**Background**

A company rents out driving simulators to racing teams and vehicle developers. It builds and maintains its own machines. It needs a driving simulator motion platform that carries a single-seat racing cockpit and gives the driver both the long, slow pushes of cornering and braking and the sharp movements of the road.

**Goals**

- Carry 500 kg, cockpit and driver included.
- Move the driver at least 900 mm fore and aft, 850 mm sideways and 180 mm up and down, each way from the middle and one motion at a time.
- Turn at least 35 degrees each way in yaw at mid-travel, and 15 degrees in roll and in pitch.
- Reach 1.5 m/s in the long level movements, and peaks of 20 m/s² at the driver, with full payload.
- Run so smoothly that the driver feels no friction or joints in the level movements.
- Let fitters inspect the wearing drive parts with hand tools, without taking an axis apart.

**Constraints**

- The machine stands indoors on a concrete slab, inside a circle of 9 m, and weighs no more than 12 t with everything that it runs on.
- The hall supplies 400 V three-phase and dry air at 6 bar. Drive cabinets and compressor stand in another room.
- One fault in the stop circuit must not defeat it. A drive that runs away at full speed, or a loss of power or air, must not injure the driver or wreck the structure.
- Six machines are built a year.
- The maker is a machining and fabrication shop. Its cutting table takes plate up to 2 m by 4 m, its mill takes far less, and it can't laminate composites.

## Design

**Why two stages**

The brief asks for two unlike things: almost a metre of level travel, and short sharp movements in all six directions. I first try one hexapod for both. A leg 1,120 mm long at 48 degrees would have to run from about 840 to 1,800 mm to move the cockpit 850 mm to each side. That stroke is longer than the closed leg, which no screw actuator can do. Doubling the legs lifts the cockpit by another 0.8 m. Crossed rails under a small hexapod would reach far enough, but the lower axis must then carry the upper one, and neither yaws.

So a small hexapod stands on a three-cornered base, which slides on a flat floor and is pushed by three level rams. The base travels 800 mm fore and aft and 750 mm sideways. The hexapod adds 240 and 210 mm, and gives 185 mm of heave, 17 degrees of roll and pitch, and 20 of yaw.

The rams lie 120 degrees apart, and their lines pass 480 mm from the base's centre. Rams aimed at the centre couldn't turn it. With 3,100 mm between pivots at mid-stroke, the sole plates' outer corners lie 3.95 m from the middle.

**Floating, and staying down**

Wheels would bring rolling noise and swivel friction into every reversal. I use six air pads of 230 mm, two under each corner, on a film of about 20 microns.

Air alone can't hold the base down. At 20 m/s², 500 kg acting about 1.25 m above the rams gives 12.5 kNm. The base, hexapod and payload weigh about 1,500 kg by estimate, and hold down only 15 kN x 0.69 m = 10 kNm. Each corner therefore gets six magnets, which pull an estimated 9.3 kN across a 3 mm gap. That brings the holding moment to about 29 kNm.

Four springs per corner push the magnets up with 4 x 182 N/mm x 15 mm = 10.9 kN, and an air cylinder pushes them down with 4.7 kN. When the air goes, the springs should win by 1.6 kN and lift the magnets off. The pull has to be measured before release, and the gap shimmed wider if it is higher than estimated.

The floor must be steel for the magnets. It is 49 mm thick, ground on both faces from 50 mm plate, which must be done outside as the plates are too large for the mill, and bedded in resin. Its 20.4 m² weigh 7.85 t. A 60 mm floor would add 1.8 t for stiffness that the bed already gives. The cutting table sets the split into four plates. Dowels in the edges line them up, the seams are bonded, and no hole breaks the running face.

**Rams and legs**

All nine actuators share one layout: a ball screw in a barrel, a hollow rod, and a motor beside the barrel with a toothed belt. A motor in line would take 270 mm of a leg's length, where transfer case and lid take 93.

*Rams.* With three rams and no yaw, the most loaded one takes two thirds of the push: 1,500 kg x 12 m/s² x 2/3 = 12 kN. The motor gives 150 N m at peak. With 60 mm of lead and a 1.5:1 belt the rod moves 40 mm a motor turn, so peak thrust is 150 x 2π x 0.88 / 0.04 = 20.7 kN, and rated thrust 6.9 kN. Speeding up the rotor and screw as well brings the demand to about 124 N m.

Top speed is 2.0 m/s, with the screw at 2,000 rpm. Whirling settles the lead and the belt ratio. With the buffers crushed, the middles of bearing and nut lie up to 1,754 mm apart, and the screw spans that freely. With a root of about 43.5 mm that whirls near 2,670 rpm, and I allow 80%, or 2,130. A screw at the motor's 3,000 rpm would be too fast. The screw's free end needs support for this, so a bronze bush carries it in the rod's honed bore with 0.06 mm of play.

*Legs.* A 32 x 25 screw and a 34:26 belt turn 52 N m into 15.0 kN at peak, at up to 1.27 m/s. I estimate 10 kN and 49 N m for 25 m/s² with full payload. That margin is thin, so the controller never lets both stages together exceed 25 m/s².

*Joints.* Universal joints with needle bearings hang each actuator, on 40 mm pins for the rams and 25 mm for the legs. Forks and crosses are 42CrMo4.

**When something runs away**

Each actuator has a crushable honeycomb ring at both ends. The motor may still push while the ring crushes, so the ring must take that too. A ram's ring is 74 mm long and absorbs 85 kN x 55 mm = 4.7 kJ. The runaway brings an estimated 4.1 kJ, but the motor adds 20.7 kN x 55 mm = 1.1, so the ring is too short. It must be at least 85 mm long; how much travel that costs, and how the drag chains then run, is still open. A leg's ring is 58 mm long and absorbs 29 kN x 43.5 mm = 1.26 kJ, against 0.53 and the motor's 15.0 kN x 43.5 mm = 0.65. At 24 kN it would need 79 mm, and leave less than 180 mm of heave. So it is as dense as a ram's, and may stop the payload at 4.5 g. Each millimetre of ring costs one of stroke, which the hexapod's travel can spare. The crush also loads the anchor: up to 85 kN x 0.38 m / (2 x 0.39 m) = 41 kN on each rear foundation stud, four times what the motor's peak causes. Those studs get a proof pull of 45 kN on site.

If the air supply fails, a check valve and three 3-litre receivers should float the base for about a second, while drives or brakes stop it. A two-channel safety relay takes each channel through its own contact in every stop button and guard switch. It first brakes the drives and then removes their torque.

**A cockpit without laminating**

The tub is a rotational moulding in PA6 with an 8 mm wall. It is less stiff than a laminated shell, so I keep the main load out of it. A 100 kg driver presses on the seat with 100 x (25 + 10) = 3.5 kN. That goes into a 15 mm aluminium floor pan, and through steel sleeves in the tub's wall to two runners on the top frame. Headrest and halo mounts are sintered nylon around a steel halo tube, and the roll hoop behind them is sintered nylon too. They are simulator furniture, not crash protection.

**Making six a year**

That is 36 legs and 18 rams, too few for castings. Cases, noses and bearing blocks are milled from aluminium billet, with screw and motor seats cut in one set-up. Base and top frame are cut plate and sawn tube, welded. The whole base deck is 2,075 mm across its narrowest way, too wide for the table, so it is cut as three equal pieces. Motors, screws, bearings, belts, chains, pedals and steering drive are bought.

**Cables**

Four 30 mm bundles reach the base through drag chains on two of the rams. On those the chain takes the room above the barrel, so the motor lies beside it. The chain bends down to about 130 mm radius, little more than four times the bundle, so the leads inside must be free to shift. Its lower run lies 34 mm above the guide rail and may sag onto it; how to hold it up is still open. Their life is to be tested.

**Assembly and service**

The floor is levelled, dowelled and grouted, then the anchors go on. The base follows with its pads and magnets, then the rams with their chains, the legs, the top frame and the cockpit. Actuators are built on the bench and hung in by screwed pins. Covers on the transfer cases come off to show the belts, a jack screw shifts each motor 2 mm either way to tension them, and the pads are set for height with a key through the deck.

**Check against the brief**

- Payload 500 kg: to be tested. At rest, with 100 kg of top frame, a leg takes about 600 x 10 / (6 x sin 48°) = 1.3 kN of its rated 4.6.
- Level travel: met, 1,040 mm fore and aft and 960 mm sideways.
- Heave: met, 185 mm.
- Yaw: met, 25 + 20 = 45 degrees at mid-travel. More than 300 mm from the floor's centre the base is held to 20.
- Roll and pitch: met, 17 degrees. Combined movements get less.
- 1.5 m/s: met, since the rams reach 2.0.
- 20 m/s²: to be tested. The legs are sized for 25.
- Smoothness: to be tested. The film of about 20 microns thins under load, which asks for a floor flat within about 10 microns under a pad.
- Inspection with hand tools: met. The belts show once a cover's four screws are out. The ball screws, bushes and bearings lie closed in the actuators, so the service plan has a borescope for screw and nut, put in through a ram's grease port or the hole of a leg's lower limit switch, and gauging of play at rod and forks. The bush inside the rod, and the bearing in it, can't be seen from there. For them each rod has an M8 hole just short of its plug, closed by a set screw, where a 5.5 mm borescope with a side view looks down the bore. The screw is 6 mm long: one of 8 mm would stand 1.5 mm into a ram's bore, and strike the bush at the end of a crush.
- 9 m circle: met, 7.9 m.
- 12 t: met, between 10 and 11 t by estimate: 7.85 t of floor, 0.5 of sole plates, 1.5 of base, hexapod and payload, and the rest rams and anchors.
- Supplies: met, 400 V and 6 bar.
- Single fault in the stop circuit: to be tested. Two separate channels are laid out for it.
- Loss of supply: to be tested.
- Runaway: missed, as the rams' honeycomb rings are too short. The legs' rings aren't shown to be long enough: 0.53 + 0.65 = 1.18 kJ leaves 6% of their 1.26, without the payload's weight. That energy has to be worked out with the bought motor's inertia and the scatter of the crush force, and the rings lengthened if they fall short. Whether a belted driver bears 4.5 g unhurt also has to be settled before release. Rubber fenders catch yaw overrun one way only; the other way relies on the drives' safety monitors. A second set must stop the base that way too; where it fits, and what yaw it costs, has to be worked out.

The model that follows doesn't have the rams' longer rings, a support for the drag chains or the second fenders yet, and they hold up its release.

design.py (build123d, millimetres) builds the pieces and their assembly, and ends with product, the parts list, where each made piece names the folder of its shop programs. Part 1 of 5:

FILE: design.py
"""Nine-actuator driving simulator: a hexapod with a racing cockpit, on a base that floats on air and is pushed about by three rams."""
from collections import defaultdict
from contextlib import contextmanager
from math import asin, atan2, ceil, cos, degrees, dist, pi, radians, sin, sqrt, tan

from build123d import *


UP, DOWN = Vector(0, 0, 1), Vector(0, 0, -1)
X, Y = Vector(1, 0, 0), Vector(0, 1, 0)
SIDES = (-1, 1)
CENTRE = [(0, 0)]


def grid(x, y, x0=0, y0=0):
    """The four corners of a rectangle, x and y either side of its centre."""
    return [(x0 + i * x, y0 + j * y) for i, j in ((-1, -1), (1, -1), (1, 1), (-1, 1))]


def ring(d, count, start=0, x0=0):
    """Places evenly spaced on a pitch circle."""
    return [(x0 + d / 2 * cos(radians(start + 360 * k / count)), d / 2 * sin(radians(start + 360 * k / count))) for k in range(count)]


# ---------------------------------------------------------------- Screws and fits
PITCH = {3: 0.5, 5: 0.8, 6: 1, 8: 1.25, 10: 1.5, 12: 1.75, 16: 2, 20: 2.5}
TAP_DRILL = {3: 2.5, 5: 4.2, 6: 5, 8: 6.8, 10: 8.5, 12: 10.2, 16: 14, 20: 17.5}
CLEAR = {3: 3.4, 5: 5.5, 6: 6.6, 8: 9, 10: 11, 12: 13.5, 20: 22}
HEAD = {3: 5.5, 5: 8.5, 6: 10, 8: 13, 10: 16, 12: 18, 20: 30}  # ISO 4762
HEX_KEY = {3: 2.5, 5: 4, 6: 5, 8: 6, 10: 8, 12: 10, 20: 17}
BUTTON = {5: (9.5, 2.75, 3), 6: (10.5, 3.3, 4), 8: (14, 4.4, 5)}  # ISO 7380: across, high, key
SUNK_HEAD = 22.4  # ISO 10642 M10
NUT = {8: (13, 6.8), 12: (18, 10.8), 20: (30, 18)}  # ISO 4032: across flats, high
HEX_HEAD = {6: (10, 4)}  # ISO 4017: across flats, high
WASHER = {8: (24, 8.4, 2), 20: (37, 21, 3)}  # ISO 7093 and 7089: outside, bore, thick
CLINCH_HOLE = 6.4  # for an M5 clinch nut
LEAD_IN = 0.5  # chamfer on bores and spigots
SLIP = 0.05  # comes off a spigot
RUNNING = 0.04  # comes off a journal
NEEDLE_FITS = {"journal": -0.005, "seat": -0.02, "needles": 0.025}  # h5, N6, and the circle inside the needles of a cup that is pressed in
NIP, NIP_STOCK = 0.04, 0.3  # a clamping ring is ground to the measured stack, to stand so far proud
END_GAP = 0.2  # by which a shaft ends short of what its end screw clamps
BOND_GAP = 0.04  # for retaining compound
PIN_RIDGES = 0.05  # the ridges of a grooved pin stand 0.3 over its size; they are drawn spread round it
ROOT = 10.5  # milled inside corners
SPIGOT = 6
FINE, RELIEF = 2, 4  # turned threads: pitch and relief

# ---------------------------------------------------------------- Floor and anchors
# The plates are too large for the mill. They come stress-relieved and press-flattened to 0.3 a metre, and are ground on both faces
FLOOR, FLOOR_STOCK = 49, 50  # they are levelled on wedges and lie on a bed of resin, injected between them and the screed
FLOOR_OUTLINE = [(2730, 430), (1640, 2320), (-1290, 2320), (-2360, 1250)]  # the corners of its front half
FLOOR_SEAMS, FRONT_SEAM = (-380, 1600), 1660  # one face from four plates, each as large as the cutting table takes
SURGE = 150
STRIP_W, STRIP_T, STRIP_GAP, STRIP_END = 35, 5, 1, 100
STRIPS = {"Short": 2, "Slant": 3, "Long": 4, "Corner": 3, "Side": 3}  # from the right edge round to the left one, and their screws
SEAM_DOWEL, DOWEL_ROOM, SEAM_DOWELS, FRONT_DOWELS = (20, 80), 22, (-1700, -330, 1040), (-1100, 600)  # pressed into one plate, set in resin in the next
HOLD_DOWN, HOLD_DOWN_DEEP = (100, STRIP_W / 2), 90  # one under each edge strip
SOLE_X, SOLE_W = (-520, 140), 680
SOLE_BOLTS, SOLE_BOLT_DEEP, SOLE_BOLT_OUT = grid(170, 290, -80), 170, 28  # a ram's peak pulls one with 10 kN at most
FOOT_X, FOOT_W, FOOT_T = (-285, 120), 400, 25
FOOT_BOLTS = grid(125, 160, -115)
FACE_T, POST_W, POST_H, POST_CORNER = 25, 200, 350, 30
ANCHOR_RIB_T, ANCHOR_RIB_L, GUSSET_L, GUSSET_H = 20, 170, 120, 175
STAY_X, STAY_Y, STAY_D, STAY_H = 88, 100, 35, 175
COLLAR_D, COLLAR_H, COLLAR_DOWN, STAY_RING, STAY_WIRE, STAY_TURN = 44, 18, 24, 44, 6, 55
INLET_X, INLET_BOX, INLET_LUGS = -450, (100, 560, 150), [(0, -300), (0, 300)]
SOLE_EARTH, EARTH_L = (-330, -300), 24

# ---------------------------------------------------------------- Base
CORNERS = (90, 210, 330)  # front, rear left, rear right
CORNER_R, SIDE_R = 1240, 835
CORNER_HALF, SIDE_HALF = (2 * SIDE_R - CORNER_R) / sqrt(3), (2 * CORNER_R - SIDE_R) / sqrt(3)
DECK, PLATE = 280, 10
UNDER_DECK = DECK - PLATE
RIM_H, BELLY_H, BELLY_HALF, BELLY_RUN = 60, 100, 460, 60
RIB_Y, RIB_R, RIB_STEP, SEAM_RIB_R = 130, 85, 860, 175
RECEIVER, RECEIVER_X, RECEIVER_Z, RECEIVER_FEET = (90, 560), 520, UNDER_DECK - BELLY_H / 2, [(-300, 0), (300, 0)]  # 3 litres
HOSE_R, HOSE_HOLE = 860, 50
BLOCK_R, BLOCK_HALF, BLOCK_H, BLOCK_WALL, BLOCK_BEVEL = 1205, 190, 140, 12, (48, 23)
BLOCK_FOOT = [(1000, 0), (1110, BLOCK_HALF), (BLOCK_R, BLOCK_HALF)]
BLOCK_SCREWS = [(1175, -150), (1150, 0), (1185, 0), (1175, 150)]
DECK_SCREWS = [(x, s * y) for x, y in ((1217, 55), (1217, 105), (1185, 240), (1060, 275), (935, 275)) for s in SIDES]  # they close the threads for the lifting gear
BLOCK_EYE = [(1170, 0)]
BRACKET_W, BRACKET_H, BRACKET_RIB_L, BRACKET_RIB_T, BRACKET_RIB_Y = 160, 180, 120, 15, 60
WALL_R, WALL_ANGLE, WALL_L, WALL_H, WALL_T, WALL_SCREWS = 205, 49, 670, 150, 12, (-150, 50)
WALL_EARTH = 300
TRAY, TRAY_R, TRAY_T = DECK + WALL_H, 300, 6
FENDER_R, FENDER_Y, FENDER_Z = 1150, -215, 80
FENDER_L, FENDER_W, FENDER_OUT, FENDER_WALL = 120, 130, 120, 20
FENDER_POST_H, FENDER_POST_T, FENDER_BAR, FENDER_SCREWS = 155, 20, (120, 60, 10), [(-35, 0), (35, 0)]
FEELER_X, FEELER_W, FEELER_H, FEELER_T, FEELER_FLANGE = -425, 56, 145, 4, 36
FEELER_GUSSET, FEELER_SCREWS = (130, 100), [(0, 130), (130, 130)]
SENSOR, SENSOR_FOOT, SENSOR_SCREWS = (44, 100, 24), -10, [(0, 25), (0, 70)]
# The clamp shelves, from the pivot at the head of each ram that has a carrier.
CLAMP_X, CLAMP_Y, CLAMP_Z, CLAMP_PITCH = 270, 10, 546, 62
CLAMP_SEATS, CLAMP_SCREWS = [(k - 1.5) * CLAMP_PITCH for k in range(4)], [(0, k * CLAMP_PITCH) for k in range(-2, 3)]
CLAMP_JAW, CLAMP_BAR, CLAMP_SHELF, CLAMP_BEVEL = (30, 272, 26), (40, 290, 10), (130, 290, 8), 35
CLAMP_ARM_T, CLAMP_ARM_FOOT, CLAMP_ARM_KNEE, CLAMP_ARM_H = 15, 415, 60, 28

# ---------------------------------------------------------------- Pad units
UNIT_R = 1070
UNIT_X, UNIT_HALF, UNIT_T, UNIT_CORNER = (-130, 164), 294, 25, 25
UNIT_Z = UNDER_DECK - RIM_H - UNIT_T
BOSS_D, BOSSES = 36, grid(105, 100)
FILM, AIR_BAR = 0.02, 6
PAD_Y, PAD_D, PAD_H = 174, 230, 75  # the largest that the skirt has room for, and so thick that its face stays flat under load
PAD_GROOVE_R, PAD_GROOVE, PAD_ORIFICE, PAD_PORT_Z = 105, (3, 0.15), 0.8, 12  # 3.8 kN for each bar in the groove: 2 bar at rest, 3.6 at 25 m/s2
PAD_ORIFICES = ring(2 * PAD_GROOVE_R, 4)
G14, G14_CORE, G14_PITCH = 13.157, 11.8, 1.337  # G1/4
SEAT_D, SEAT_SUNK, SEAT_H, SEAT_THREAD, SEAT_HOLE, BALL_D = 70, 12, 36, 60, 16, 40
BALL_Z = PAD_H - SEAT_SUNK + SEAT_H
STUD_D, STUD_THREAD, STUD_PITCH, STUD_L = 28, 20, 1.5, UNIT_Z - FLOOR - FILM - BALL_Z
STUD_SET, STUD_KEY, STUD_ACCESS = 5, 10, 20  # each pad is set so far up or down, with a key through the deck
STUD_SHANK = STUD_L - STUD_THREAD / 2 - STUD_SET - RELIEF
SEAT_CAP_H, SEAT_CAP_DOWN, SEAT_CAP_EYE, SEAT_CAP_HOLES = 16, 14, 34, ring(58, 2)
MAGNET, MAGNET_GAP, MAGNET_LIFT = (100, 50, 12), 3, 10  # six pull 9.3 kN at this gap, and 2.1 kN when lifted
MAGNETS = [(s * (10 + (k + 0.5) * MAGNET[1]), 0) for s in SIDES for k in range(3)]
YOKE, SHIM_T = (320, 104, 20), 2
YOKE_Z = FLOOR + MAGNET_GAP + MAGNET[2]
GUIDES, GUIDE_D, GUIDE_HEAD, GUIDE_HEAD_H, GUIDE_BUSH_D, GUIDE_THREAD = grid(80, 36), 20, 40, 6, 24, 16
GUIDE_PLAY = 0.25  # comes off each pin, so that all four run free in their bushes
SPRING_D, SPRING_BORE, SPRING_FITTED, SPRING_FREE, SPRING_RATE = 39, 21, 36, 51, 182  # ISO 10243; four lift 10.9 kN, and 3.6 kN at the top of the lift
GUIDE_L = UNIT_Z + UNIT_T + SPRING_FITTED - YOKE_Z - YOKE[2]
CYLINDER, CYLINDER_H, CYLINDER_BORE, CYLINDER_ROD, CYLINDER_SCREWS = 115, 58, 100, 25, grid(44.5, 44.5)  # hole pattern of ISO 15552
CYLINDER_END, CYLINDER_PISTON = 14, 16
SKIRT_T, SKIRT_Z, SKIRT_H, HEM_H = 2, FLOOR + 8, 150, 16
SKIRT_SCREWS, SKIRT_SIDE_SCREW = [s * x for s in SIDES for x in (90, 145, 200, 255)], -90
RIVETS, RIVET_D, RIVET_HOLE, RIVET_HEAD = [(s * x, HEM_H / 2) for s in SIDES for x in (25, 130, 240)], 4, 4.2, (7, 2.4)
HANDLE_SPAN, HANDLE_OUT, HANDLE_D, HANDLE_BACK, HANDLE_Z = 80, 35, 10, 60, 30

# ---------------------------------------------------------------- Boxes on the base
JUNCTION_AT, JUNCTION_W, JUNCTION_L, JUNCTION_H, JUNCTION_T, JUNCTION_LIFT = (-75, 30), 220, 370, 170, 2, 64
JUNCTION_POSTS, JUNCTION_WINDOW, SPACER_FLATS, SPACER_STUD = grid(40, 110, -15, 25), (280, 100), 10, 10
BOARD, BOARD_AT, BOARD_HOLES, STANDOFF_D, STANDOFF_H = (60, 180, 1.6), (-15, 25), grid(24, 84) + ring(48, 2), 4.2, 10
TERMINALS, TERMINAL_X = {"relay": -60, "supply": -37, "desk": -19, "stop": 19, "harness": 42, "pressure": 65}, 23
RELAY, RELAY_AT, RELAY_LUGS = (45, 100, 110), (-15, -130), [(0, -60), (0, 60)]
CONNECTOR, CONNECTOR_LUGS = (70, 120, 55), [(0, -70), (0, 70)]
CONNECTOR_AT, GLAND_L = (235, -10), 12
LEG_GLANDS = [(s * y, 28) for s in SIDES for y in (44, 24)]
LUG_T = 5
MANIFOLD, MANIFOLD_LUGS = (50, 130, 45), [(0, -75), (0, 75)]


# ---------------------------------------------------------------- Actuators
class Actuator:
    """Heights along an actuator, from the pivot at its motor end, worked out from its sizes."""

    thrust_t, plug_head, wiper_t, wiper_land, overrun = 3, 15, 7, 5, 2
    gap_play = 0.06  # beside each thrust washer; the widths of fork, cross and washers scatter by less
    bumper_l, crush = 4, 0.75  # a rubber face takes slow touches; the buffer behind it crushes by this share of its length
    seat_l = 22  # the rod sits so deep in the piston, and the plug in the rod
    belt_pitch, belt_t, pitch_line = 8, 2.5, 0.686  # HTD 8M
    socket, socket_in, socket_h, plug_h, plug_l = (23, 1), 32, 12, 34, 50  # M23 x 1
    tip_washer_t = 6
    belt_set, jack, jack_l = 2, 6, 25  # a jack screw shifts the motor so far each way to tension the belt
    switch, switch_l = 12, 40  # M12 x 1

    def __init_subclass__(cls):
        cls.cross = cls.gap - cls.thrust_t - cls.gap_play
        cls.cap_holes = ring(cls.cap_circle, cls.cap_screws, 90)
        cls.motor_holes = ring(cls.motor_circle, 4, 45)
        cls.ties = grid(cls.tie_half, cls.tie_half)
        cls.tie_thread = cls.case_screw_l - cls.floor + 3
        cls.case_z = cls.reach + cls.lid
        cls.block_z = cls.case_z + cls.case
        cls.barrel_z = cls.block_z + cls.block_l
        cls.nose_z = cls.front - cls.nose_l
        cls.barrel_l = cls.nose_z - cls.barrel_z
        cls.bearing_z = cls.block_z + SPIGOT
        cls.collar = cls.floor + cls.pulley_gap
        cls.pulley_z = cls.block_z - cls.collar - cls.pulley_w
        cls.pulley, cls.motor_pulley = (n * cls.belt_pitch / pi - 2 * cls.pitch_line for n in (cls.teeth, cls.motor_teeth))
        cls.ratio = cls.teeth / cls.motor_teeth
        cls.belt_l = round(2 * cls.centres + (cls.teeth + cls.motor_teeth) * cls.belt_pitch / 2 + (cls.pulley - cls.motor_pulley) ** 2 / (4 * cls.centres))
        end_room = cls.buffer_l + cls.bumper_l + cls.overrun
        cls.give = ceil(cls.overrun + cls.bumper_l / 2 + cls.crush * cls.buffer_l)  # the rod runs free so far beyond each end of its stroke
        cls.bush_z = cls.front - cls.wiper_t - cls.wiper_land - cls.bush_l
        cls.nut_z = cls.barrel_z + SPIGOT + end_room - cls.stroke[0]
        cls.piston_z = cls.nut_z + cls.nut_flange
        cls.rod_z = cls.bush_z - end_room - cls.stroke[1]
        cls.piston_l = cls.rod_z - cls.piston_z
        cls.nut_seat = cls.piston_l - cls.seat_l - cls.air_ring
        cls.band_z = 3
        cls.neck_z = cls.band_w + 2 * cls.band_z
        cls.plug_z = cls.length - cls.reach - cls.rod_plate - cls.plug_head
        cls.rod_l = cls.plug_z - cls.rod_z
        cls.tip_z = cls.piston_z + cls.stroke[1] + cls.nut_l + cls.give + cls.overrun
        cls.tip_seat = cls.tip_z + 2
        cls.switches = (cls.nut_z + cls.stroke[0] + cls.switch_early - cls.barrel_z, cls.rod_z + cls.stroke[1] - cls.switch_early - cls.barrel_z)


class Leg(Actuator):
    name = "Leg"
    length, stroke, front, rod_plate = 1120, (-141, 171), 835, 0  # the platform's travel takes -130 to 156
    reach, throat, gap, cheek, ear = 82, 63, 36, 16, 27  # fork
    pilot, pilot_l, fork_screw, fork_screw_l, fork_holes = 12, 4, 10, 25, [(0, -15), (0, 15)]
    pin, cup, cup_l, thrust = 25, 32, 16, 42  # needle bearings
    cap, cap_t, cap_circle, cap_screw, cap_screws, cap_screw_l = 52, 6, 39, 5, 3, 12
    lid, case, floor, width, back, pocket, centres, peep = 18, 75, 14, 134, 62, 96, 139.6, 40
    lid_screw, lid_screw_l, lid_holes = 8, 25, [(x, s * 56) for x in (-45, 40, 170) for s in SIDES]
    block, block_l, nose, nose_l, nose_corner = 110, 50, 94, 55, 8
    tie, tie_half, tie_l, case_screw_l = 8, 36, 632, 30
    barrel, bore, rod, rod_bore, plug_thread = 85, 75, 55, 43, 14
    rod_seat, rod_pin, rod_pin_l, neck = 52, 8, 12, 70
    screw, lead, nut, nut_l, nut_flange = 32, 25, 48, 76, 14  # ball screw
    nut_screw, nut_screw_l, nut_holes = 6, 20, ring(61, 4, 45)
    journal, bearing, bearing_w, race, shoulder, locknut, locknut_w = 25, 57, 28, 41, 48, 40, 16
    shaft, key, key_h, key_l, end_screw, end_screw_l = 22, 6, 6, 28, 8, 20  # DIN 6885
    teeth, motor_teeth, belt_w, pulley_w, pulley_gap = 34, 26, 30, 38, 9
    taper_size, taper_d, taper_l = 1108, 38, 22  # taper bush, holds 145 N m of which 68 are asked
    band_w, bush_l, wiper, switch_early = 20, 30, 63, 7
    buffer_l, buffer_bore, buffer_kn = 58, 61, 29  # takes 1.26 kJ; a runaway at full speed brings 0.53, its turning parts included, and its motor's push 0.65
    tip_bearing, tip_bore, tip_d, tip_w, tip_l, tip_screw, tip_screw_l = 6002, 15, 32, 9, 18, 6, 16
    tip_play = 0.3  # comes off the tip bush
    vent, vents, air_ring, tip_vent, tip_vents = 6.2, ring(62, 4, 90), 0, 3, ring(37.5, 6, 20)
    motor, motor_l, flange_t, motor_spigot, motor_circle, motor_screw, motor_screw_l = 130, 240, 12, 110, 145, 8, 25
    encoder, encoder_l, power_socket, socket_span = 76, 30, (40, 1.5), 42  # M40 x 1.5
    rod_screw_l, switch_lead, plug_run = 20, (-46, -19), 60
    rated, peak, brake, rpm = 16, 52, 25, 4000  # the motor's N m; 25 m/s2 with the payload takes 10 kN and 49 N m


class Ram(Actuator):
    name = "Ram"
    length, stroke, front, rod_plate = 3100, (-760, 760), 2140, 10  # 1640 with what the buffers give; the base's travel takes 750 each way
    reach, throat, gap, cheek, ear = 114, 86, 49, 24, 44  # fork
    pilot, pilot_l, fork_screw, fork_screw_l, fork_holes = 24, 15, 12, 35, grid(20, 20)
    pin, cup, cup_l, thrust = 40, 47, 20, 60  # needle bearings
    cap, cap_t, cap_circle, cap_screw, cap_screws, cap_screw_l = 76, 8, 62, 6, 8, 20
    lid, case, floor, width, back, pocket, centres, peep = 20, 116, 30, 200, 100, 136, 199, 40
    lid_screw, lid_screw_l, lid_holes = 10, 30, [(x, s * 84) for x in (-70, 70, 250) for s in SIDES]
    block, block_l, nose, nose_l, nose_corner = 200, 55, 140, 110, 10
    tie, tie_half, tie_l, case_screw_l = 12, 54, 1870, 50
    barrel, bore, rod, rod_bore, plug_thread = 130, 118, 90, 76, 18
    rod_seat, rod_pin, rod_pin_l, neck = rod, 10, 16, 112.5
    screw, lead, nut, nut_l, nut_flange = 50, 60, 75, 95, 16  # two-start ball screw; the long lead keeps it under its whirling speed
    nut_screw, nut_screw_l, nut_holes = 8, 20, ring(97, 6)
    journal, bearing, bearing_w, race, shoulder, locknut, locknut_w = 40, 75, 34, 58, 66, 56, 22
    shaft, key, key_h, key_l, end_screw, end_screw_l = 35, 10, 8, 45, 10, 25  # DIN 6885
    teeth, motor_teeth, belt_w, pulley_w, pulley_gap = 48, 32, 50, 58, 10
    taper_size, taper_d, taper_l = 1615, 57, 38  # taper bush, holds 485 N m of which 225 are asked
    band_w, bush_l, wiper, switch_early = 30, 40, 100, 5  # band and bush stay 160 apart, and bear 1.2 MPa of the ram's own weight
    buffer_l, buffer_bore, buffer_kn = 74, 96, 85  # takes 4.7 kJ, at 4 g; a runaway at full speed brings 4.1, its turning parts included, but its motor's push adds 1.1
    tip_bearing, tip_bore, tip_d, tip_w, tip_l, tip_screw, tip_screw_l = 6205, 25, 52, 15, 28, 10, 25
    tip_play = 0.06  # comes off the tip bush: a sliding fit in the rod's honed bore, which supports the long screw's end
    vent, vents, air_ring, tip_vent, tip_vents = 7.5, ring(101, 6, 90), 8, 7, ring(64, 6, 20)
    motor, motor_l, flange_t, motor_spigot, motor_circle, motor_screw, motor_screw_l = 180, 440, 18, 114.3, 200, 12, 35
    encoder, encoder_l, power_socket, socket_span = 100, 30, (58, 2), 50  # M58 x 2
    rod_screw_l, switch_lead, plug_run = 40, (-66, -36), 416
    rated, peak, brake, rpm = 50, 150, 50, 3000  # the motor's N m; 12 m/s2 with the payload takes 12 kN and 124 N m


class Anchor(Ram):
    """The short fork by which a ram hangs on its anchor."""

    name = "Anchor"
    reach, throat = 70, 46


EFFICIENCY = 0.88  # belt and ball screw
FLANGE_T, FLANGE_OVER, BUSH_WALL, BAND_T, TAPER = 4, 3, 2.5, 1.5, 4
LEG_PLANE, LEG_TOP_HALF, LEG_TOP_Z, LEG_LEAN, LEG_ROLL = 620, 100, 1225, 48, 40
RAM_PIVOT, RAM_Z, RAM_SKEW, RAM_LIFT = (-259, 470), 380, 2.5, 1
RAMS = (0, 120, 240)  # left, rear, front right
CHAIN_RAMS = (0, 240)
COVER, COVER_SCREWS, COVER_WINDOW = (112, 188, 3), grid(42, 55), 50
SIGHT, SIGHT_SCREWS, SIGHT_D, SIGHT_IN = (66, 44, 3), grid(25, 14), 25, 20
PORT_Z, PORT_THREAD, PORT_PITCH, PORT_HEAD, PORT_HEAD_H = 190, 24, 1.5, 64, 12

# ---------------------------------------------------------------- Drag chains and carriers, along their rams
BED_Y, BED_W, BED_T, BED_Z = Ram.block / 2, 60, 12, (255, 2135)
SADDLES = (690, 1990)
BED_SCREWS = [(s * 21, z) for z in SADDLES for s in SIDES]
RAIL_W, RAIL_H, RAIL_SCREWS = 20, 17.5, range(BED_Z[0] + 40, BED_Z[1], 60)  # size 20 guide
CARRIAGE, CARRIAGES, CARRIAGE_SCREWS = (44, 25, 77), (1115, 1285), grid(16, 18)
CARRIER_Y, CARRIER_W, CARRIER_H, CARRIER_T, CARRIER_Z = BED_Y + BED_T + 30, 100, 60, 3, (890, Ram.length)  # it ends over the pivot, so that the bundles only bend
GUARD_L, GUARD_T = 12, 1.8
ROD_PLATE_W, ROD_PLATE_H = 100, 146
UPRIGHT_Z, UPRIGHT_W, UPRIGHT_T, UPRIGHT_H = SADDLES[0], 135, 8, 650
SADDLE_W, SADDLE_L, SADDLE_SCREWS, SADDLE_WINDOW = 150, 70, [(z, s * 84) for z in (-26, 0, 26) for s in SIDES], 25
SHELF_T, SHELF_Z, SHELF_SCREWS, SPACERS, SPACER_D = 20, (-22, UPRIGHT_W / 2), (0, 50), [(-48, 315), (-48, 415), (48, 415), (-48, 506)], 16
TIE_HOLES, TIE_HOLE_D = grid(19, 28) + grid(19, 14) + ring(84, 2) + CENTRE + [(0, 415)], 4.2  # for cable clips
LINK, LINK_H, LINK_W, LINK_PLATE, LINK_BAR, LINK_PIN, LINKS = 61, 88, 130, 6, (35, 59, 8), 16, 23
LINK_LAP, LINK_PLAY, LINK_SEAM, LINK_RAMP, LINK_TONGUE, LINK_SLOT = 3, 0.2, 9, (26, 46), 13, (3, 2)
LINK_SCREWS, LINK_BEND = [(41, -37), (41, 37)], (-3, 30)
CHAIN_R, CHAIN_SAG, CHAIN_LOW, CHAIN_HIGH, CHAIN_START, CHAIN_END = 120, 15, 208, 576, 655, 790
SHELF_Y = CHAIN_HIGH - LINK_H / 2 - SHELF_T
TAIL_T, TAIL_Z, RISER_L = 10, (800, 980), 24
RISER_H = CHAIN_LOW - LINK_H / 2 - CARRIER_Y

# ---------------------------------------------------------------- Top frame
TOP_CORNERS = (30, 150, 270)
TOP, TOP_T, TIP_R, TIP_HALF = 1333, 15, 740, 120
TOP_UNDER = TOP - TOP_T
BEAM_W, BEAM_H, BEAM_T, BEAM_R, CROSS_BEAM_R, BRACE_R, BEAM_VENT = 40, 70, 4, 440, 490, 280, 8
KNUCKLE_W, KNUCKLE_H, KNUCKLE_R, KNUCKLE_SCREWS = 150, 58, (495, 735), grid(85, 25, 615)

# ---------------------------------------------------------------- Cockpit
ADAPTER_Y, ADAPTER_W, ADAPTER_T = (-560, 560), 380, 12
ADAPTER_SCREWS = [(s * 160, y) for y in (-530, -260, 260, 435) for s in SIDES]
RUNNER_X, RUNNER_T, RUNNER_H, RUNNER_Y, RUNNER_NOSE = 120, 20, 47, (-550, 550), (440, 105)
TUB_Z = TOP + ADAPTER_T + RUNNER_H
TUB_WALL, TUB_H, TUB_EDGE, SILL_EDGE, NOSE_Y = 8, 490, 45, 22, 1170
# Sections of the tub: y, half width, underside, top, radii of bilge and top edge, then the slopes of side and underside in degrees.
TUB_NOSE = [(1190, 148, 209, 469, 60, TUB_EDGE, 5, 11), (820, 181, 139, 486, 75, TUB_EDGE, 5, 11), (450, 214, 69, TUB_H, 90, TUB_EDGE, 11, 14)]
TUB_WAIST = [TUB_NOSE[-1], (420, 223, 60, TUB_H, 91, TUB_EDGE, 23, 21)]
TUB_SHOULDER = [TUB_WAIST[-1], (330, 268, 24, TUB_H, 100, 36, 22, 18), (215, 298, 0, TUB_H, 110, SILL_EDGE, 7, 3)]
TUB_BODY = [TUB_SHOULDER[-1], *((y, half, 0, TUB_H, 110, SILL_EDGE, flank, 0) for y, half, flank in ((30, 307, 2), (-300, 310, 0), (-760, 310, 0)))]
SLANT, TUB_BACK, SPINE_BACK = 37, -350, -510
SPINE_W, SPINE_Z, SPINE_EDGE, TUB_ROUND, TUB_COVE = 550, (60, 450), 29, 14, 8
RECESS_Y, RECESS_Z, RECESS_CORNER, RECESS_COVE = (-379, -463), (104, 405), 13, 10  # behind each flank; y on the line of the underside
RECESS_BAYS = [(130, (-592, 0)), (225, (-1000, -623))]  # x of the floor, and y from and to, on either side of an upright pier
OPENING, OPENING_R = [(256, -552), (256, -250), (210, 300)], 80  # its right half, from the shoulders to the knees
TRIM_FROM, TRIM_T, TRIM_LAP = -110, 3, 10
SLEEVE_HOLE, SLEEVE_D = 18, 18.08  # steel sleeves take the screws' preload off the tub's wall
TUB_SCREWS = [(s * RUNNER_X, y) for y in (-305, -240, 190) for s in SIDES]
PAN_W, PAN_Y, PAN_T = 370, (-325, 215), 15
SEAT_W, SEAT_T, SEAT_PAN, SEAT_BACK, SEAT_BEND, SEAT_Y = 400, 4, 330, 555, 32, -168
SEAT_SIDE_LOW, SEAT_SIDE_DEEP = 110, 170  # at the thighs and at the ribs
CUSHION_W, CUSHION_T, CUSHION_PAN, CUSHION_BACK, HEAD_PAD, HEAD_PAD_Z = 270, 25, 275, 480, (140, 100, 25), 620
LAP_ANCHOR, CROTCH_ANCHOR, BELT_W, BELT_T, BELT_EYE, BUCKLE = (166, 70), (27, 308), 50, 2, (36, 3), (70, 20)
SEAT_SCREWS = [(s * x, y) for x, y in (LAP_ANCHOR, CROTCH_ANCHOR) for s in SIDES]
SEAT_POST_D = 30
COLUMN_Z, COLUMN_RAKE, COLUMN_L, COLUMN_GAP = 325, 6, 1015, 25  # the wheel stands clear of the thighs, its top above the deck
COLUMN_D, COLUMN_BORE, COLUMN_PIN, COLUMN_PIN_IN = 20, 14, 5, 15
COLUMN_WALL, COLUMN_SEAT = 3.25, 2 * COLUMN_PIN_IN + 2
DASH_Y, DASH_W, DASH_T, DASH_BUSH = 195, 60, 12, 25
WHEEL_W, WHEEL_H, WHEEL_T = 280, 180, 30
FEEDBACK, FEEDBACK_L, FEEDBACK_SCREWS, FEEDBACK_FLANGE = 110, 290, ring(130, 4, 45), 10
NOSE_PLATE = (230, 160, 12)
PEDAL_RAIL, PEDAL_STOP, PEDAL_SCREWS = (140, 16), 10, grid(45, 200)
PEDAL_SLIDE, PEDAL_TRAVEL = (170, 200, 26), 150  # the pedals stand 870 to 1170 from the corner of the seat
PEDAL_X, PEDAL_PIVOT, PEDAL_PIN, PEDAL_LUG, PEDAL_SWING = 62, (30, 44), 10, (26, 8), 15
PEDAL_W, PEDAL_ARM, PEDAL_L, PEDAL_FOOT, PEDAL_PAD = 20, (-15, 10), 136, 35, (60, 8, 100)
PEDAL_SPRING, PEDAL_SPRING_FREE, PEDAL_SPRING_Z, PEDAL_PEG = (19, 10.5, 48), 51, 45, (9, 2.5)  # ISO 10243
PEDAL_RATES = {"Brake": 94, "Throttle": 14}  # N/mm; pressed right down, the pads take 450 and 70 N
WING_X, WING_BOLTS, PILLAR_BOLTS, INSERT = 276, (-540, -440, -360, -250), (350, 395), (9, 12)
WING = [(0, -700, -160, 20, 14), (22, -704, -230, 24, 18), (55, -708, -292, 27, 21), (92, -705, -348, 28, 22), (122, -690, -405, 23, 19)]  # z, y from, y to, half width, radius
WING_TIP, MOUNT_FRONT, CHEEK_W, CHEEK_ROUND = -180, -403, 62, 5
MOUNT_CHEEK = [(-395, 40), (-395, 147), (-547, 132), (-547, 76)]  # the block that the halo ends in
SHOULDER_CHEEK = [(-565, 0), (-632, 90), (-776, 72), (-722, 0)]  # the panel behind the slanted seam
HOOP = [(0, -820, -565, 100, 50), (144, -832, -565, 90, 50), (288, -797, -568, 77, 50), (432, -725, -585, 58, 46)]
FAIRING_WALL, HOOP_EDGE, WING_SEAM, HOOP_SEAM, HOOP_STEP, HOOP_WINDOW = 8, 26, -585, 110, -712, (64, (140, 360))
HALO_D, HALO_T, HALO_FOOT, HALO_RISE, HALO_LEG, HALO_SCREWS = 45, 3, (-620, TUB_H + 70), 11, 500, (110, 195)
PILLAR_Y, PILLAR_W, PILLAR_FOOT = 375, 36, 110
SPEAKER, SPEAKER_BAR_D, SPEAKER_BAR_L, SPEAKER_AT, NOSE_SPEAKER, SPEAKER_TILT = (105, 150, 95), 20, 350, (-752, 675), (650, 365), 17
STOP_AT, STOP_D = (256, 130), 22
CAMERA_AT, CAMERA, CAMERA_STALK = (-150, 385), (70, 45, 45), 70
REAR_W, REAR_T, REAR_FLANGE, REAR_END, REAR_FLOOR, REAR_ROOF = 470, 3, 32, -1275, 68, (425, 370)
REAR_BEND, REAR_SEAM, REAR_FOOT, REAR_PLATE = 4, 21, 28, 12
REAR_HATCH, REAR_COVER, REAR_COVER_SCREWS = (380, 220), (452, 290), [(s * 206, y) for s in SIDES for y in (-132, -72, 72, 132)]
REAR_PANELS = {"front": (14, 30, 5), "roof": (4, 38, 3), "end": (4, 38, 3), "floor": (4, 44, 4)}  # web and flanges stop so far short of the corners; screws a side
REAR_SCREWS, REAR_DUCT, FLOOR_DUCT, ROOF_DUCT, NOSE_DUCT, DUCT_D = grid(80, 90, 0, -40), (0, -150), (0, 200), (0, -130), (0, 105), 25
DRAIN_AT, DRAIN_D, BILGE_HOLES = (-270, 58), 25, [(-65, 92), (-130, 82)]
PICK_UPS = [(1040, 415), (1055, 265), (710, 212)]
AMPLIFIER, AMPLIFIER_LUGS, AMPLIFIER_Y = (360, 260, 130), [(0, -140), (0, 140)], -150
AMPLIFIER_FEET = [(x, AMPLIFIER_Y + y) for x, y in AMPLIFIER_LUGS]

# ---------------------------------------------------------------- Cables: diameter and sheath
BUNDLE, UMBILICAL, HOSE = (30, "#77787c plastic"), (16, "black rubber"), (8, "#3a6fc4 plastic")
RAM_POWER, LEG_POWER, ENCODER = (20, "black rubber"), (14, "#6b6c70 plastic"), (9, "#55565a plastic")
HYBRID, SIGNAL, EARTH, AIR_MAIN = (7, "black rubber"), (4, "black rubber"), (6, "#8a9a2c plastic"), (12, HOSE[1])

# ---------------------------------------------------------------- Motion
DRIVER, GRAVITY, HARDEST = 100, 10, 25  # kg and m/s2; the controller shares the hardest acceleration between the two stages, and never adds them beyond it
YAW, YAW_ZONE, YAW_OFF_CENTRE = 25, 300, 20  # the base's yaw within and beyond that distance of the floor's centre; the fenders then clear the rams
TRAVEL = {"surge": 240, "sway": 210, "heave": 185, "roll": 17, "pitch": 17, "yaw": 20}  # the hexapod's, each alone; together the squares of their shares add to 1 at most, no leg leaves its stroke, and the legs pass 100 from the carriers
LAP_STEPS, LAP_SECONDS = 36, 7.2


# ================================================================ Features that many pieces share
LOW, HIGH = (Align.CENTER, Align.CENTER, Align.MIN), (Align.CENTER, Align.CENTER, Align.MAX)


def turn(angle):
    return Rot(0, 0, angle)


def level(z):
    return Plane.XY.offset(z)


def side(way, distance, z=0):
    """The upright face that looks toward way; its own y is the piece's z."""
    return Plane(way * distance + UP * z, x_dir=UP.cross(way), z_dir=way)


def spots(plane, places, under=False):
    """Places on a face, with z out of it; under: on a face that looks the other way."""
    return [plane.location * Pos(x, y) * Rot(180 * under, 0, 0) for x, y in places]


def swung(places, angle):
    return [tuple(Vector(x, y).rotate(Axis.Z, angle))[:2] for x, y in places]


def holes(where, d, depth, lead=0):
    with Locations(*where):
        Cylinder(d / 2, depth, align=HIGH, mode=Mode.SUBTRACT)
        if lead:
            Cone(d / 2, d / 2 + lead, lead, align=HIGH, mode=Mode.SUBTRACT)


def tapped(where, m, depth, drilled=None):
    """Blind threads; the drill goes three pitches further."""
    holes(where, TAP_DRILL[m], drilled or depth + 3 * PITCH[m])
    holes(where, m, depth)


def counterbored(where, m, depth):
    holes(where, CLEAR[m], depth)
    holes(where, HEAD[m] + 2, m + 1)


def pegs(where, d, height):
    with Locations(*where):
        Cylinder(d / 2, height, align=LOW)


def outline(points, plane=Plane.XY, radius=0):
    if sum(a[0] * b[1] - a[1] * b[0] for a, b in zip(points, [*points[1:], points[0]])) < 0:
        points = points[::-1]
    with BuildSketch(plane) as sketch:
        Polygon(*points, align=None)
        if radius:
            fillet(sketch.vertices(), radius)
    return sketch.sketch


def oblong(xs, ys, plane=Plane.XY, radius=0):
    return outline([(xs[0], ys[0]), (xs[1], ys[0]), (xs[1], ys[1]), (xs[0], ys[1])], plane, radius)


def across(width):
    return -width / 2, width / 2


def octagon(width, corner, plane=Plane.XY):
    with BuildSketch(plane) as sketch:
        Rectangle(width, width)
        chamfer(sketch.vertices(), corner)
    return sketch.sketch


def arch(width, centre, plane=Plane.XY):
    """Round about the origin, and square at a distance of centre below it."""
    with BuildSketch(plane) as sketch:
        Rectangle(width, centre, align=(Align.CENTER, Align.MAX))
        Circle(width / 2)
        with Locations((0, -centre)):
            Rectangle(width, width, align=(Align.CENTER, Align.MAX), mode=Mode.SUBTRACT)
    return sketch.sketch


def slot(length, width, plane):
    with BuildSketch(plane) as sketch:
        SlotOverall(length, width)
    return sketch.sketch


def profile(*corners):
    """Half the section of a round piece, from (diameter, z) or (diameter, z, chamfer)."""
    points, section = [Vector(c[0] / 2, c[1]) for c in corners], []
    for k, corner in enumerate(corners):
        near = (points[k - 1], points[(k + 1) % len(points)])
        section += [points[k] + (n - points[k]).normalized() * corner[2] for n in near] if corner[2:] else [points[k]]
    return outline([(p.X, p.Y) for p in section], Plane.XZ)


def sleeve(outside, bore, length, lead=0):
    with BuildPart() as part:
        Cylinder(outside / 2, length, align=LOW)
        Cylinder(bore / 2, length, align=LOW, mode=Mode.SUBTRACT)
        if lead:
            chamfer(part.edges().filter_by(GeomType.CIRCLE), lead)
    return part.part


def plate(sketch, thickness, *drilled):
    """A flat piece with through holes, given as (places, diameter)."""
    with BuildPart() as part:
        extrude(sketch, thickness)
        for places, d in drilled:
            holes(spots(level(thickness), places), d, thickness)
    return part.part


def post(d, length, m, depth):
    """A round bar, tapped at both ends."""
    with BuildPart() as part:
        Cylinder(d / 2, length, align=LOW)
        tapped(spots(level(length), CENTRE) + spots(level(0), CENTRE, under=True), m, depth)
    return part.part


def channel(width, height, t, radius):
    """The section across y of a sheet whose two edges are bent up."""
    with BuildSketch(Plane.XZ) as sketch:
        add(oblong(across(width), (0, 2 * height + 4 * radius), radius=radius + t))
        add(oblong(across(width - 2 * t), (t, 2 * height + 4 * radius), radius=radius), mode=Mode.SUBTRACT)
        Rectangle(2 * width, 2 * height, mode=Mode.INTERSECT)
    return sketch.sketch


def hexagon(flats, z):
    with BuildSketch(level(z)) as sketch:
        RegularPolygon(flats / 2, 6, major_radius=False)
    return sketch.sketch


# ================================================================ Standard parts
def make_screw(m, length):
    with BuildPart() as part:
        revolve(profile((0, -length), (m, -length, 0.6), (m, 0), (HEAD[m], 0), (HEAD[m], m, m / 10), (0, m)), Axis.Z)
        extrude(hexagon(HEX_KEY[m], m), -0.55 * m, mode=Mode.SUBTRACT)
    return part.part


def make_button_screw(m, length):
    head, height, key = BUTTON[m]
    with BuildPart() as part:
        revolve(profile((0, -length), (m, -length, 0.6), (m, 0), (head, 0), (0.9 * head, 0.4 * height), (1.25 * key, height), (0, height)), Axis.Z)
        extrude(hexagon(key, height), -0.6 * height, mode=Mode.SUBTRACT)
    return part.part


def make_nut(m):
    return plate(hexagon(NUT[m][0], 0), NUT[m][1], (CENTRE, m))


def make_thin_nut(m):
    return plate(hexagon(NUT[m][0], 0), m / 2, (CENTRE, m))


def make_hexagon_screw(m, length):
    with BuildPart() as part:
        add(make_threaded_rod(m, length))
        extrude(hexagon(HEX_HEAD[m][0], 0), HEX_HEAD[m][1])
    return part.part


def make_threaded_rod(m, length):
    with BuildPart() as part:
        revolve(profile((0, 0), (m, 0), (m, -length, 0.6), (0, -length)), Axis.Z)
    return part.part


def make_set_screw(m, length):
    with BuildPart() as part:
        add(make_threaded_rod(m, length))
        extrude(hexagon(m / 2, 0), -m / 2, mode=Mode.SUBTRACT)
    return part.part


def make_washer(m):
    return sleeve(*WASHER[m])


def make_insert(m):
    with BuildPart() as part:
        revolve(profile((m, -INSERT[1]), (INSERT[0], -INSERT[1]), (INSERT[0], 0), (m, 0)), Axis.Z)
    return part.part


def make_clinch_nut(m):
    with BuildPart() as part:
        revolve(profile((m, -0.9), (CLINCH_HOLE, -0.9), (CLINCH_HOLE, 0), (8.7, 0), (8.7, 2), (m, 2)), Axis.Z)
    return part.part


def grommet(hole, wall):
    """Lines a hole in a wall whose face is z = 0; its far lip is pushed through."""
    tight = hole + 0.4
    with BuildPart() as part:
        revolve(profile((hole - 6, 3, 1), (hole + 8, 3, 1), (hole + 8, 0), (tight, 0), (tight, -wall), (hole + 2, -wall), (hole - 1, -wall - 3), (hole - 6, -wall - 3, 1)), Axis.Z)
    return part.part


def make_large_grommet():
    return grommet(HOSE_HOLE, PLATE)


def make_small_grommet():
    return grommet(DUCT_D, REAR_T)


def make_earth_lug():
    with BuildPart() as part:
        extrude(arch(13, EARTH_L), 2)
        pegs(spots(side(-Y, 10, 4.5), CENTRE), 8, EARTH_L - 10)
        holes(spots(level(2), CENTRE), CLEAR[6], 2)
    return part.part


def pin(d, length, lead=LEAD_IN):
    with BuildPart() as part:
        revolve(profile((0, 0), (d, 0, lead), (d, length, lead), (0, length)), Axis.Z)
    return part.part


def housing(size, lugs, m):
    """A bought box with two screw lugs."""
    with BuildPart() as part:
        extrude(oblong(across(size[0]), across(size[1]), radius=6), size[2])
        chamfer(part.edges().group_by(Axis.Z)[-1], 3)
        extrude(oblong(across(4 * m), (lugs[0][1] - 1.5 * m, lugs[1][1] + 1.5 * m), radius=4), LUG_T)
        holes(spots(level(LUG_T), lugs), CLEAR[m], LUG_T)
    return part.part


# ================================================================ Universal joints: a is Leg or Ram
def make_fork(a):
    with BuildPart() as part:
        extrude(arch(2 * a.ear, a.reach, Plane.XZ), a.gap + a.cheek, both=True)
        extrude(oblong(across(2 * a.gap), (-a.throat, a.reach), Plane.YZ, ROOT), a.ear, both=True, mode=Mode.SUBTRACT)
        revolve(profile((0, -a.reach), (a.pilot - SLIP, -a.reach), (a.pilot - SLIP, -a.reach - a.pilot_l, LEAD_IN), (0, -a.reach - a.pilot_l)), Axis.Z)
        counterbored(spots(level(-a.throat), a.fork_holes), a.fork_screw, a.reach - a.throat)
        for s in SIDES:
            cheek = side(Y * s, a.gap + a.cheek)
            holes(spots(cheek, CENTRE), a.pin, a.cheek, LEAD_IN)
            holes(spots(cheek, a.cap_holes), a.cap_screw, a.cheek)
    return part.part


def make_cross(a):
    face = a.thrust + 4
    with BuildPart() as part:
        extrude(octagon(2 * a.cross, a.cross - face / 2), face / 2, both=True)
        for way in (X, Y, -X, -Y):
            holes(spots(side(way, a.cross), CENTRE), a.cup + NEEDLE_FITS["seat"], a.cross, LEAD_IN)
    return part.part


def make_trunnion(a):
    tip, journal = 1 - a.cheek - a.thrust_t - a.cup_l, a.pin + NEEDLE_FITS["journal"]
    with BuildPart() as part:
        revolve(profile((0, tip), (journal, tip, 1), (journal, 0), (a.cap, 0), (a.cap, a.cap_t, 1), (0, a.cap_t)), Axis.Z)
        fillet(part.edges().filter_by(GeomType.CIRCLE).filter_by_position(Axis.Z, -0.1, 0.1).sort_by(SortBy.RADIUS)[0], LEAD_IN)
        holes(spots(level(a.cap_t), a.cap_holes), CLEAR[a.cap_screw], a.cap_t)
    return part.part


def make_needle_bearing(a):
    bore = a.pin + NEEDLE_FITS["needles"]
    with BuildPart() as part:
        revolve(profile((bore, -a.cup_l), (a.cup, -a.cup_l, LEAD_IN), (a.cup, 0), (a.thrust, 0), (a.thrust, a.thrust_t), (bore, a.thrust_t)), Axis.Z)
    return part.part


# ================================================================ Transfer case and motor
def case_outline(a):
    return oblong((-a.back, a.centres + a.width / 2), across(a.width), radius=4)

def belt_line(a, around):
    """The outline that keeps a distance around both pulleys."""
    r0, r1 = a.pulley / 2 + around, a.motor_pulley / 2 + around
    lean = asin((r0 - r1) / a.centres)
    (x0, y0), (x1, y1) = ((x + r * sin(lean), r * cos(lean)) for x, r in ((0, r0), (a.centres, r1)))
    with BuildSketch() as sketch:
        with BuildLine():
            ThreePointArc((x0, y0), (-r0, 0), (x0, -y0))
            Line((x0, -y0), (x1, -y1))
            ThreePointArc((x1, -y1), (a.centres + r1, 0), (x1, y1))
            Line((x1, y1), (x0, y0))
        make_face()
    return sketch.sketch


def make_lid(a):
    with BuildPart() as part:
        extrude(case_outline(a), a.lid)
        counterbored(spots(level(0), a.lid_holes, under=True), a.lid_screw, a.lid)
        holes(spots(level(0), swung(a.fork_holes, 90), under=True), a.fork_screw, a.lid)
        holes(spots(level(0), CENTRE, under=True), a.pilot, a.lid, LEAD_IN)
        holes(spots(level(0), [(a.centres, 0)], under=True), a.peep, a.lid, LEAD_IN)  # to turn the motor by hand
    return part.part


def make_blanking_plug():
    with BuildPart() as part:
        revolve(profile((0, -2), (Leg.peep + 6, -2, 1), (Leg.peep + 6, 0), (Leg.peep + 0.6, 0), (Leg.peep + 0.6, 10, 1), (Leg.peep - 6, 10), (Leg.peep - 6, 0), (0, 0)), Axis.Z)
    return part.part


COVER_FACE = Plane((-Ram.back, 0, Ram.case / 2), x_dir=UP, z_dir=-X)


def sight_faces(a):
    """Where the belt's run on the motor pulley is looked at."""
    return [Plane((a.centres - SIGHT_IN, s * a.width / 2, a.case / 2 - 5), x_dir=X, z_dir=Y * s) for s in SIDES]


def make_case(a):
    top, motor, depth = level(a.case), Plane((a.centres, 0, a.case)), a.case - a.floor
    with BuildPart() as part:
        extrude(case_outline(a), a.case)
        extrude(oblong(across(a.pocket), across(a.pocket), radius=ROOT), depth, mode=Mode.SUBTRACT)
        extrude(belt_line(a, FLANGE_OVER + a.belt_set + 2), depth, mode=Mode.SUBTRACT)
        holes(spots(top, CENTRE) + spots(motor, CENTRE), a.shoulder, a.floor)
        holes(spots(top, CENTRE), a.bearing, SPIGOT, LEAD_IN)
        holes(spots(motor, CENTRE), a.motor_spigot + 2 * a.belt_set, SPIGOT, LEAD_IN)
        holes(spots(top, a.ties), CLEAR[a.tie], a.floor)
        tapped(spots(motor, a.motor_holes), a.motor_screw, a.motor_screw_l - a.flange_t + 3)
        tapped(spots(level(0), a.lid_holes, under=True), a.lid_screw, 2 * a.lid_screw + 3)
        for face in sight_faces(a):
            holes(spots(face, CENTRE), SIGHT_D, a.width / 2)
            tapped(spots(face, SIGHT_SCREWS), 5, 9)
        if a is Ram:
            holes(spots(COVER_FACE, CENTRE), COVER_WINDOW, a.back - a.pocket / 2)  # to look at the belt
            tapped(spots(COVER_FACE, COVER_SCREWS), 6, 11)
    return part.part


def make_case_cover():
    return plate(oblong(across(COVER[0]), across(COVER[1]), radius=3), COVER[2], (COVER_SCREWS, CLEAR[6]))


def make_sight_cover():
    return plate(oblong(across(SIGHT[0]), across(SIGHT[1]), radius=4), SIGHT[2], (SIGHT_SCREWS, CLEAR[5]))


def sockets(a):
    """The power and the encoder socket on a motor's flank."""
    return spots(side(Y, a.motor / 2, a.motor_l - a.socket_in), ring(a.socket_span, 2, 180))


def make_motor(a):
    scallop = a.motor - sqrt(2) * (a.motor_circle / 2 - HEAD[a.motor_screw] / 2 - 3)
    with BuildPart() as part:
        extrude(octagon(a.motor, 6), a.flange_t)
        extrude(octagon(a.motor - 8, scallop - 6), a.motor_l)
        extrude(octagon(a.motor, scallop), 3 * a.flange_t)  # end shield
        extrude(octagon(a.motor, scallop, level(a.motor_l)), -0.3 * a.motor_l)  # brake
        extrude(oblong(across(a.socket_span + a.power_socket[0] + 2), (0, a.motor / 2), level(a.motor_l)), -2 * a.socket_in)  # terminal housing
        for way in (X, Y, -X, -Y):  # cooling ribs
            with Locations(*spots(side(way, a.motor / 2, a.motor_l / 2), [(k * a.motor / 14, 0) for k in range(-2, 3)])):
                Box(4, a.motor_l - 4 * a.flange_t, 5, align=HIGH)
        revolve(profile((0, a.motor_l), (a.encoder, a.motor_l), (a.encoder, a.motor_l + a.encoder_l, 4), (0, a.motor_l + a.encoder_l)), Axis.Z)
        pegs(spots(level(0), CENTRE, under=True), a.motor_spigot - SLIP, SPIGOT - 1)
        for spot, (size, _) in zip(sockets(a), (a.power_socket, a.socket)):
            pegs([spot], size, a.socket_h)
        for x, y in a.motor_holes:
            extrude(slot(a.motor_screw + 2 * a.belt_set, CLEAR[a.motor_screw], Plane((x, y, 0))), a.flange_t, mode=Mode.SUBTRACT)
        revolve(rotor_profile(a, 0.05), Axis.Z, mode=Mode.SUBTRACT)
    return part.part


def rotor_profile(a, play=0):
    neck, core, low, high = a.shaft + 8 + play, a.motor / 2 + 20 * play, 3 * a.flange_t - play, 0.65 * a.motor_l + play
    return profile((0, -a.collar), (neck, -a.collar), (neck, low), (core, low), (core, high), (neck, high), (neck, a.motor_l + play), (0, a.motor_l + play))


def shaft_end(a, z):
    """A pulley seat below z, with its keyway and centre thread."""
    end = z - a.pulley_w + END_GAP
    revolve(profile((0, z), (a.shaft - 0.02, z), (a.shaft - 0.02, end, LEAD_IN), (0, end)), Axis.Z)
    extrude(slot(a.key_l, a.key, key_seat(a, z - a.pulley_w / 2)), a.key_h, mode=Mode.SUBTRACT)
    holes(spots(level(end), CENTRE, under=True), a.end_screw, a.end_screw_l)


def key_seat(a, z):
    return Plane((a.shaft / 2 - 0.6 * a.key_h, 0, z), x_dir=UP, z_dir=X)


def make_rotor(a):
    with BuildPart() as part:
        revolve(rotor_profile(a), Axis.Z)
        shaft_end(a, -a.collar)
    return part.part


def make_key(a):
    return plate(slot(a.key_l, a.key, Plane.XY), a.key_h)


def hub_keyway(a):
    return oblong((0, a.shaft / 2 + 0.4 * a.key_h + 0.2), across(a.key + 0.02))


def taper(a):
    return profile((a.shaft, 0), (a.taper_d, 0), (a.taper_d - 2 * a.taper_l * tan(radians(TAPER)), a.taper_l), (a.shaft, a.taper_l))


def make_taper_bush(a):
    """Its two set screws draw it into the pulley and clamp it on the shaft; they aren't drawn"""
    with BuildPart() as part:
        revolve(taper(a), Axis.Z)
        extrude(hub_keyway(a), a.taper_l, mode=Mode.SUBTRACT)
        extrude(oblong((-a.taper_d, 0), across(1.5)), a.taper_l, mode=Mode.SUBTRACT)
    return part.part


def pulley(a, d, teeth):
    with BuildPart() as part:
        Cylinder(d / 2, a.pulley_w, align=LOW)
        with PolarLocations(d / 2 - 0.8, teeth):
            Cylinder(2.6, a.pulley_w, align=LOW, mode=Mode.SUBTRACT)
        pegs(spots(level(a.belt_w + 2), CENTRE), d + 2 * FLANGE_OVER, a.pulley_w - a.belt_w - 2)
        holes(spots(level(a.pulley_w), CENTRE), a.shaft, a.pulley_w)
        revolve(taper(a), Axis.Z, mode=Mode.SUBTRACT)
        extrude(hub_keyway(a), a.pulley_w, mode=Mode.SUBTRACT)
    return part.part


def make_pulley(a):
    return pulley(a, a.pulley, a.teeth)


def make_motor_pulley(a):
    return pulley(a, a.motor_pulley, a.motor_teeth)


def belt_flange(a, d):
    return sleeve(round(d + 2 * FLANGE_OVER), CLEAR[a.end_screw], FLANGE_T)


def make_belt_flange(a):
    return belt_flange(a, a.pulley)


def make_motor_belt_flange(a):
    return belt_flange(a, a.motor_pulley)


def make_belt(a):
    """The back of the toothed belt"""
    with BuildPart() as part:
        extrude(belt_line(a, SLIP + a.belt_t), a.belt_w)
        extrude(belt_line(a, SLIP), a.belt_w, mode=Mode.SUBTRACT)
    return part.part


def servo_plug(size, a=Actuator):
    top = a.plug_h + size // 2 + 4
    with BuildPart() as part:
        revolve(profile((size, 0), (size + 6, 0), (size + 6, top, 4), (0, top), (0, a.socket_h + 1), (size, a.socket_h + 1)), Axis.Z)
        pegs(spots(side(-Y, 0, a.plug_h), CENTRE), min(size - 2, 40), a.plug_l)
    return part.part


def make_motor_plug():
    return servo_plug(Actuator.socket[0])


def make_power_plug(a):
    return servo_plug(a.power_socket[0])


# ================================================================ Screw, bearing, barrel and rod
def barrel_spigot(a, z, way):
    return profile((0, z), (a.bore - 2 * SLIP, z), (a.bore - 2 * SLIP, z + way * SPIGOT, LEAD_IN), (0, z + way * SPIGOT))


def tie_threads(a):
    return spots(level(a.block_l), a.ties) + spots(level(0), a.ties, under=True)


def jack_seat(a):
    return side(X, a.block / 2, 1.5 * a.flange_t).location


def jack_out(a):
    """The jack screw is turned out of the block until its head bears on the motor."""
    return a.centres - a.motor / 2 - a.block / 2 - HEX_HEAD[a.jack][1]


def make_bearing_block(a):
    with BuildPart() as part:
        extrude(oblong(across(a.block), across(a.block), radius=4), a.block_l)
        revolve(barrel_spigot(a, a.block_l, 1), Axis.Z)
        holes(spots(level(a.block_l + SPIGOT), CENTRE), a.shoulder, a.block_l)
        holes(spots(level(0), CENTRE, under=True), a.bearing, SPIGOT + a.bearing_w, LEAD_IN)
        tapped(tie_threads(a), a.tie, a.tie_thread, a.tie_thread + 4.5)
        tapped([jack_seat(a)], a.jack, a.jack_l - jack_out(a) + a.belt_set + 2)
    return part.part


def race(a, play):
    """Where the two rings of the double-row bearing meet."""
    return [(a.race + play, 0), (a.race + play, 8 - play / 2), (a.race + 6 + play, 8 - play / 2), (a.race + 6 + play, a.bearing_w - 8 + play / 2),
            (a.race + play, a.bearing_w - 8 + play / 2), (a.race + play, a.bearing_w)]


def make_inner_ring(a):
    with BuildPart() as part:
        revolve(profile((a.journal, 0), *race(a, 0), (a.journal, a.bearing_w)), Axis.Z)
    return part.part


def make_outer_ring(a):
    with BuildPart() as part:
        revolve(profile((a.bearing, 0, LEAD_IN), *race(a, 0.06), (a.bearing, a.bearing_w, LEAD_IN)), Axis.Z)
    return part.part


def make_bearing_cap(a, stock=0):
    """Clamps the outer ring, and centres the bearing block on the case. Its top is ground to suit the bearing, block and case that it goes with."""
    outside, top, lead = a.bearing - SLIP, 2 * SPIGOT + NIP + stock, LEAD_IN + stock
    with BuildPart() as part:
        revolve(profile((a.shoulder, 0, LEAD_IN), (outside, 0, LEAD_IN), (outside, top, lead), (a.shoulder, top, lead)), Axis.Z)
    return part.part


def make_locknut(a):
    with BuildPart() as part:
        add(sleeve(a.locknut, a.journal, a.locknut_w))
        with PolarLocations(a.locknut / 2, 4):
            Box(5, 6, a.locknut_w, align=LOW, mode=Mode.SUBTRACT)
    return part.part


def make_ball_screw(a):
    seat, tip = -SPIGOT - a.collar, a.tip_z - a.bearing_z
    collar, shoulder = a.tip_bore + 4, a.tip_seat - a.bearing_z
    end = shoulder + a.tip_w - END_GAP
    with BuildPart() as part:
        revolve(profile((0, seat), (a.journal, seat), (a.journal, a.bearing_w), (a.screw, a.bearing_w), (a.screw, tip),
                        (collar, tip), (collar, shoulder), (a.tip_bore, shoulder), (a.tip_bore, end, LEAD_IN), (0, end)), Axis.Z)
        shaft_end(a, seat)
        holes(spots(level(end), CENTRE), a.tip_screw, a.tip_screw_l)
    return part.part


def make_ball_nut(a):
    end = a.nut_flange + a.nut_l
    with BuildPart() as part:
        revolve(profile((a.screw + 0.1, 0), (a.bore - 1, 0), (a.bore - 1, a.nut_flange), (a.nut - SLIP, a.nut_flange), (a.nut - SLIP, end, 1), (a.screw + 0.1, end)), Axis.Z)
        counterbored(spots(level(0), a.nut_holes, under=True), a.nut_screw, a.nut_flange)
        holes(spots(level(a.nut_flange), a.vents), a.vent, a.nut_flange)
    return part.part


def make_tip_bearing(a):
    return sleeve(a.tip_d, a.tip_bore, a.tip_w)


def make_tip_washer(a):
    return sleeve(a.tip_bore + 5, CLEAR[a.tip_screw], a.tip_washer_t)


def make_tip_bush(a):
    """Slides in the rod's bore, and carries the bearing of the screw's free end."""
    outside, seat, lip = a.rod_bore - a.tip_play, a.tip_d + BOND_GAP, a.tip_d - 4
    with BuildPart() as part:
        revolve(profile((seat, 0, LEAD_IN), (outside, 0, LEAD_IN), (outside, a.tip_l, LEAD_IN), (lip, a.tip_l), (lip, a.tip_w), (seat, a.tip_w)), Axis.Z)
        holes(spots(level(a.tip_l), a.tip_vents), a.tip_vent, a.tip_l)
    return part.part


def core(thread, pitch=FINE):
    """The bore in which an inside thread is cut."""
    return thread - pitch


def undercut(thread, pitch=FINE):
    """The relief in which an outside thread ends."""
    return thread - 1.5 * pitch


def rod_vents(a):
    """Two cross holes join the room in the rod to the piston's vents."""
    return [side(Y * s, a.bore / 2, a.piston_l - a.seat_l - RELIEF).location for s in SIDES]


def piston_pins(a, z):
    """Grooved pins between the vents, through the piston, whose front is at z, into the rod."""
    return [side(Vector(x, y).normalized(), a.neck / 2, z - a.seat_l / 2).location for x, y in a.nut_holes]


def plug_pins(a, z):
    """Grooved pins through the rod, which ends at z, into its plug."""
    return [side(way, a.rod / 2, z - a.seat_l / 2).location for way in (X, Y, -X, -Y)]


def rod_window(a, sunk=0):
    """An M8 hole short of the plug, to look along the bore at the tip bush. It stays outside the wiper over the whole stroke."""
    return side(X, a.rod / 2 - sunk, a.rod_l - a.seat_l - 10).location


def make_rod_pin(a):
    return pin(a.rod_pin + PIN_RIDGES, a.rod_pin_l)


def make_piston(a):
    """Air passes through it from one end of the barrel to the other; its neck follows the buffer into the nose."""
    outside, groove, seat, floor = a.bore - 1, a.bore - 0.1 - 2 * BAND_T, a.rod_seat + BOND_GAP, a.piston_l - a.seat_l
    with BuildPart() as part:
        revolve(profile((a.nut, 0, LEAD_IN), (outside, 0, LEAD_IN), (outside, a.band_z), (groove, a.band_z), (groove, a.band_z + a.band_w), (outside, a.band_z + a.band_w),
                        (outside, a.neck_z, LEAD_IN), (a.neck, a.neck_z), (a.neck, a.piston_l, LEAD_IN), (seat, a.piston_l, LEAD_IN), (seat, floor), (a.nut, floor)), Axis.Z)
        tapped(spots(level(0), a.nut_holes, under=True), a.nut_screw, 15)
        holes(spots(level(a.piston_l), a.vents), a.vent, a.piston_l)
        holes(rod_vents(a), a.vent - 1, a.bore / 4)
        if a.air_ring:  # where the nut reaches on into the rod, a recess round it keeps the cross holes open
            holes(spots(level(floor), CENTRE), a.nut + RELIEF, a.air_ring)
        holes(piston_pins(a, a.piston_l), a.rod_pin, a.rod_pin_l)
    return part.part


def make_wear_band(a):
    return sleeve(a.bore - 0.1, a.bore - 0.1 - 2 * BAND_T, a.band_w)
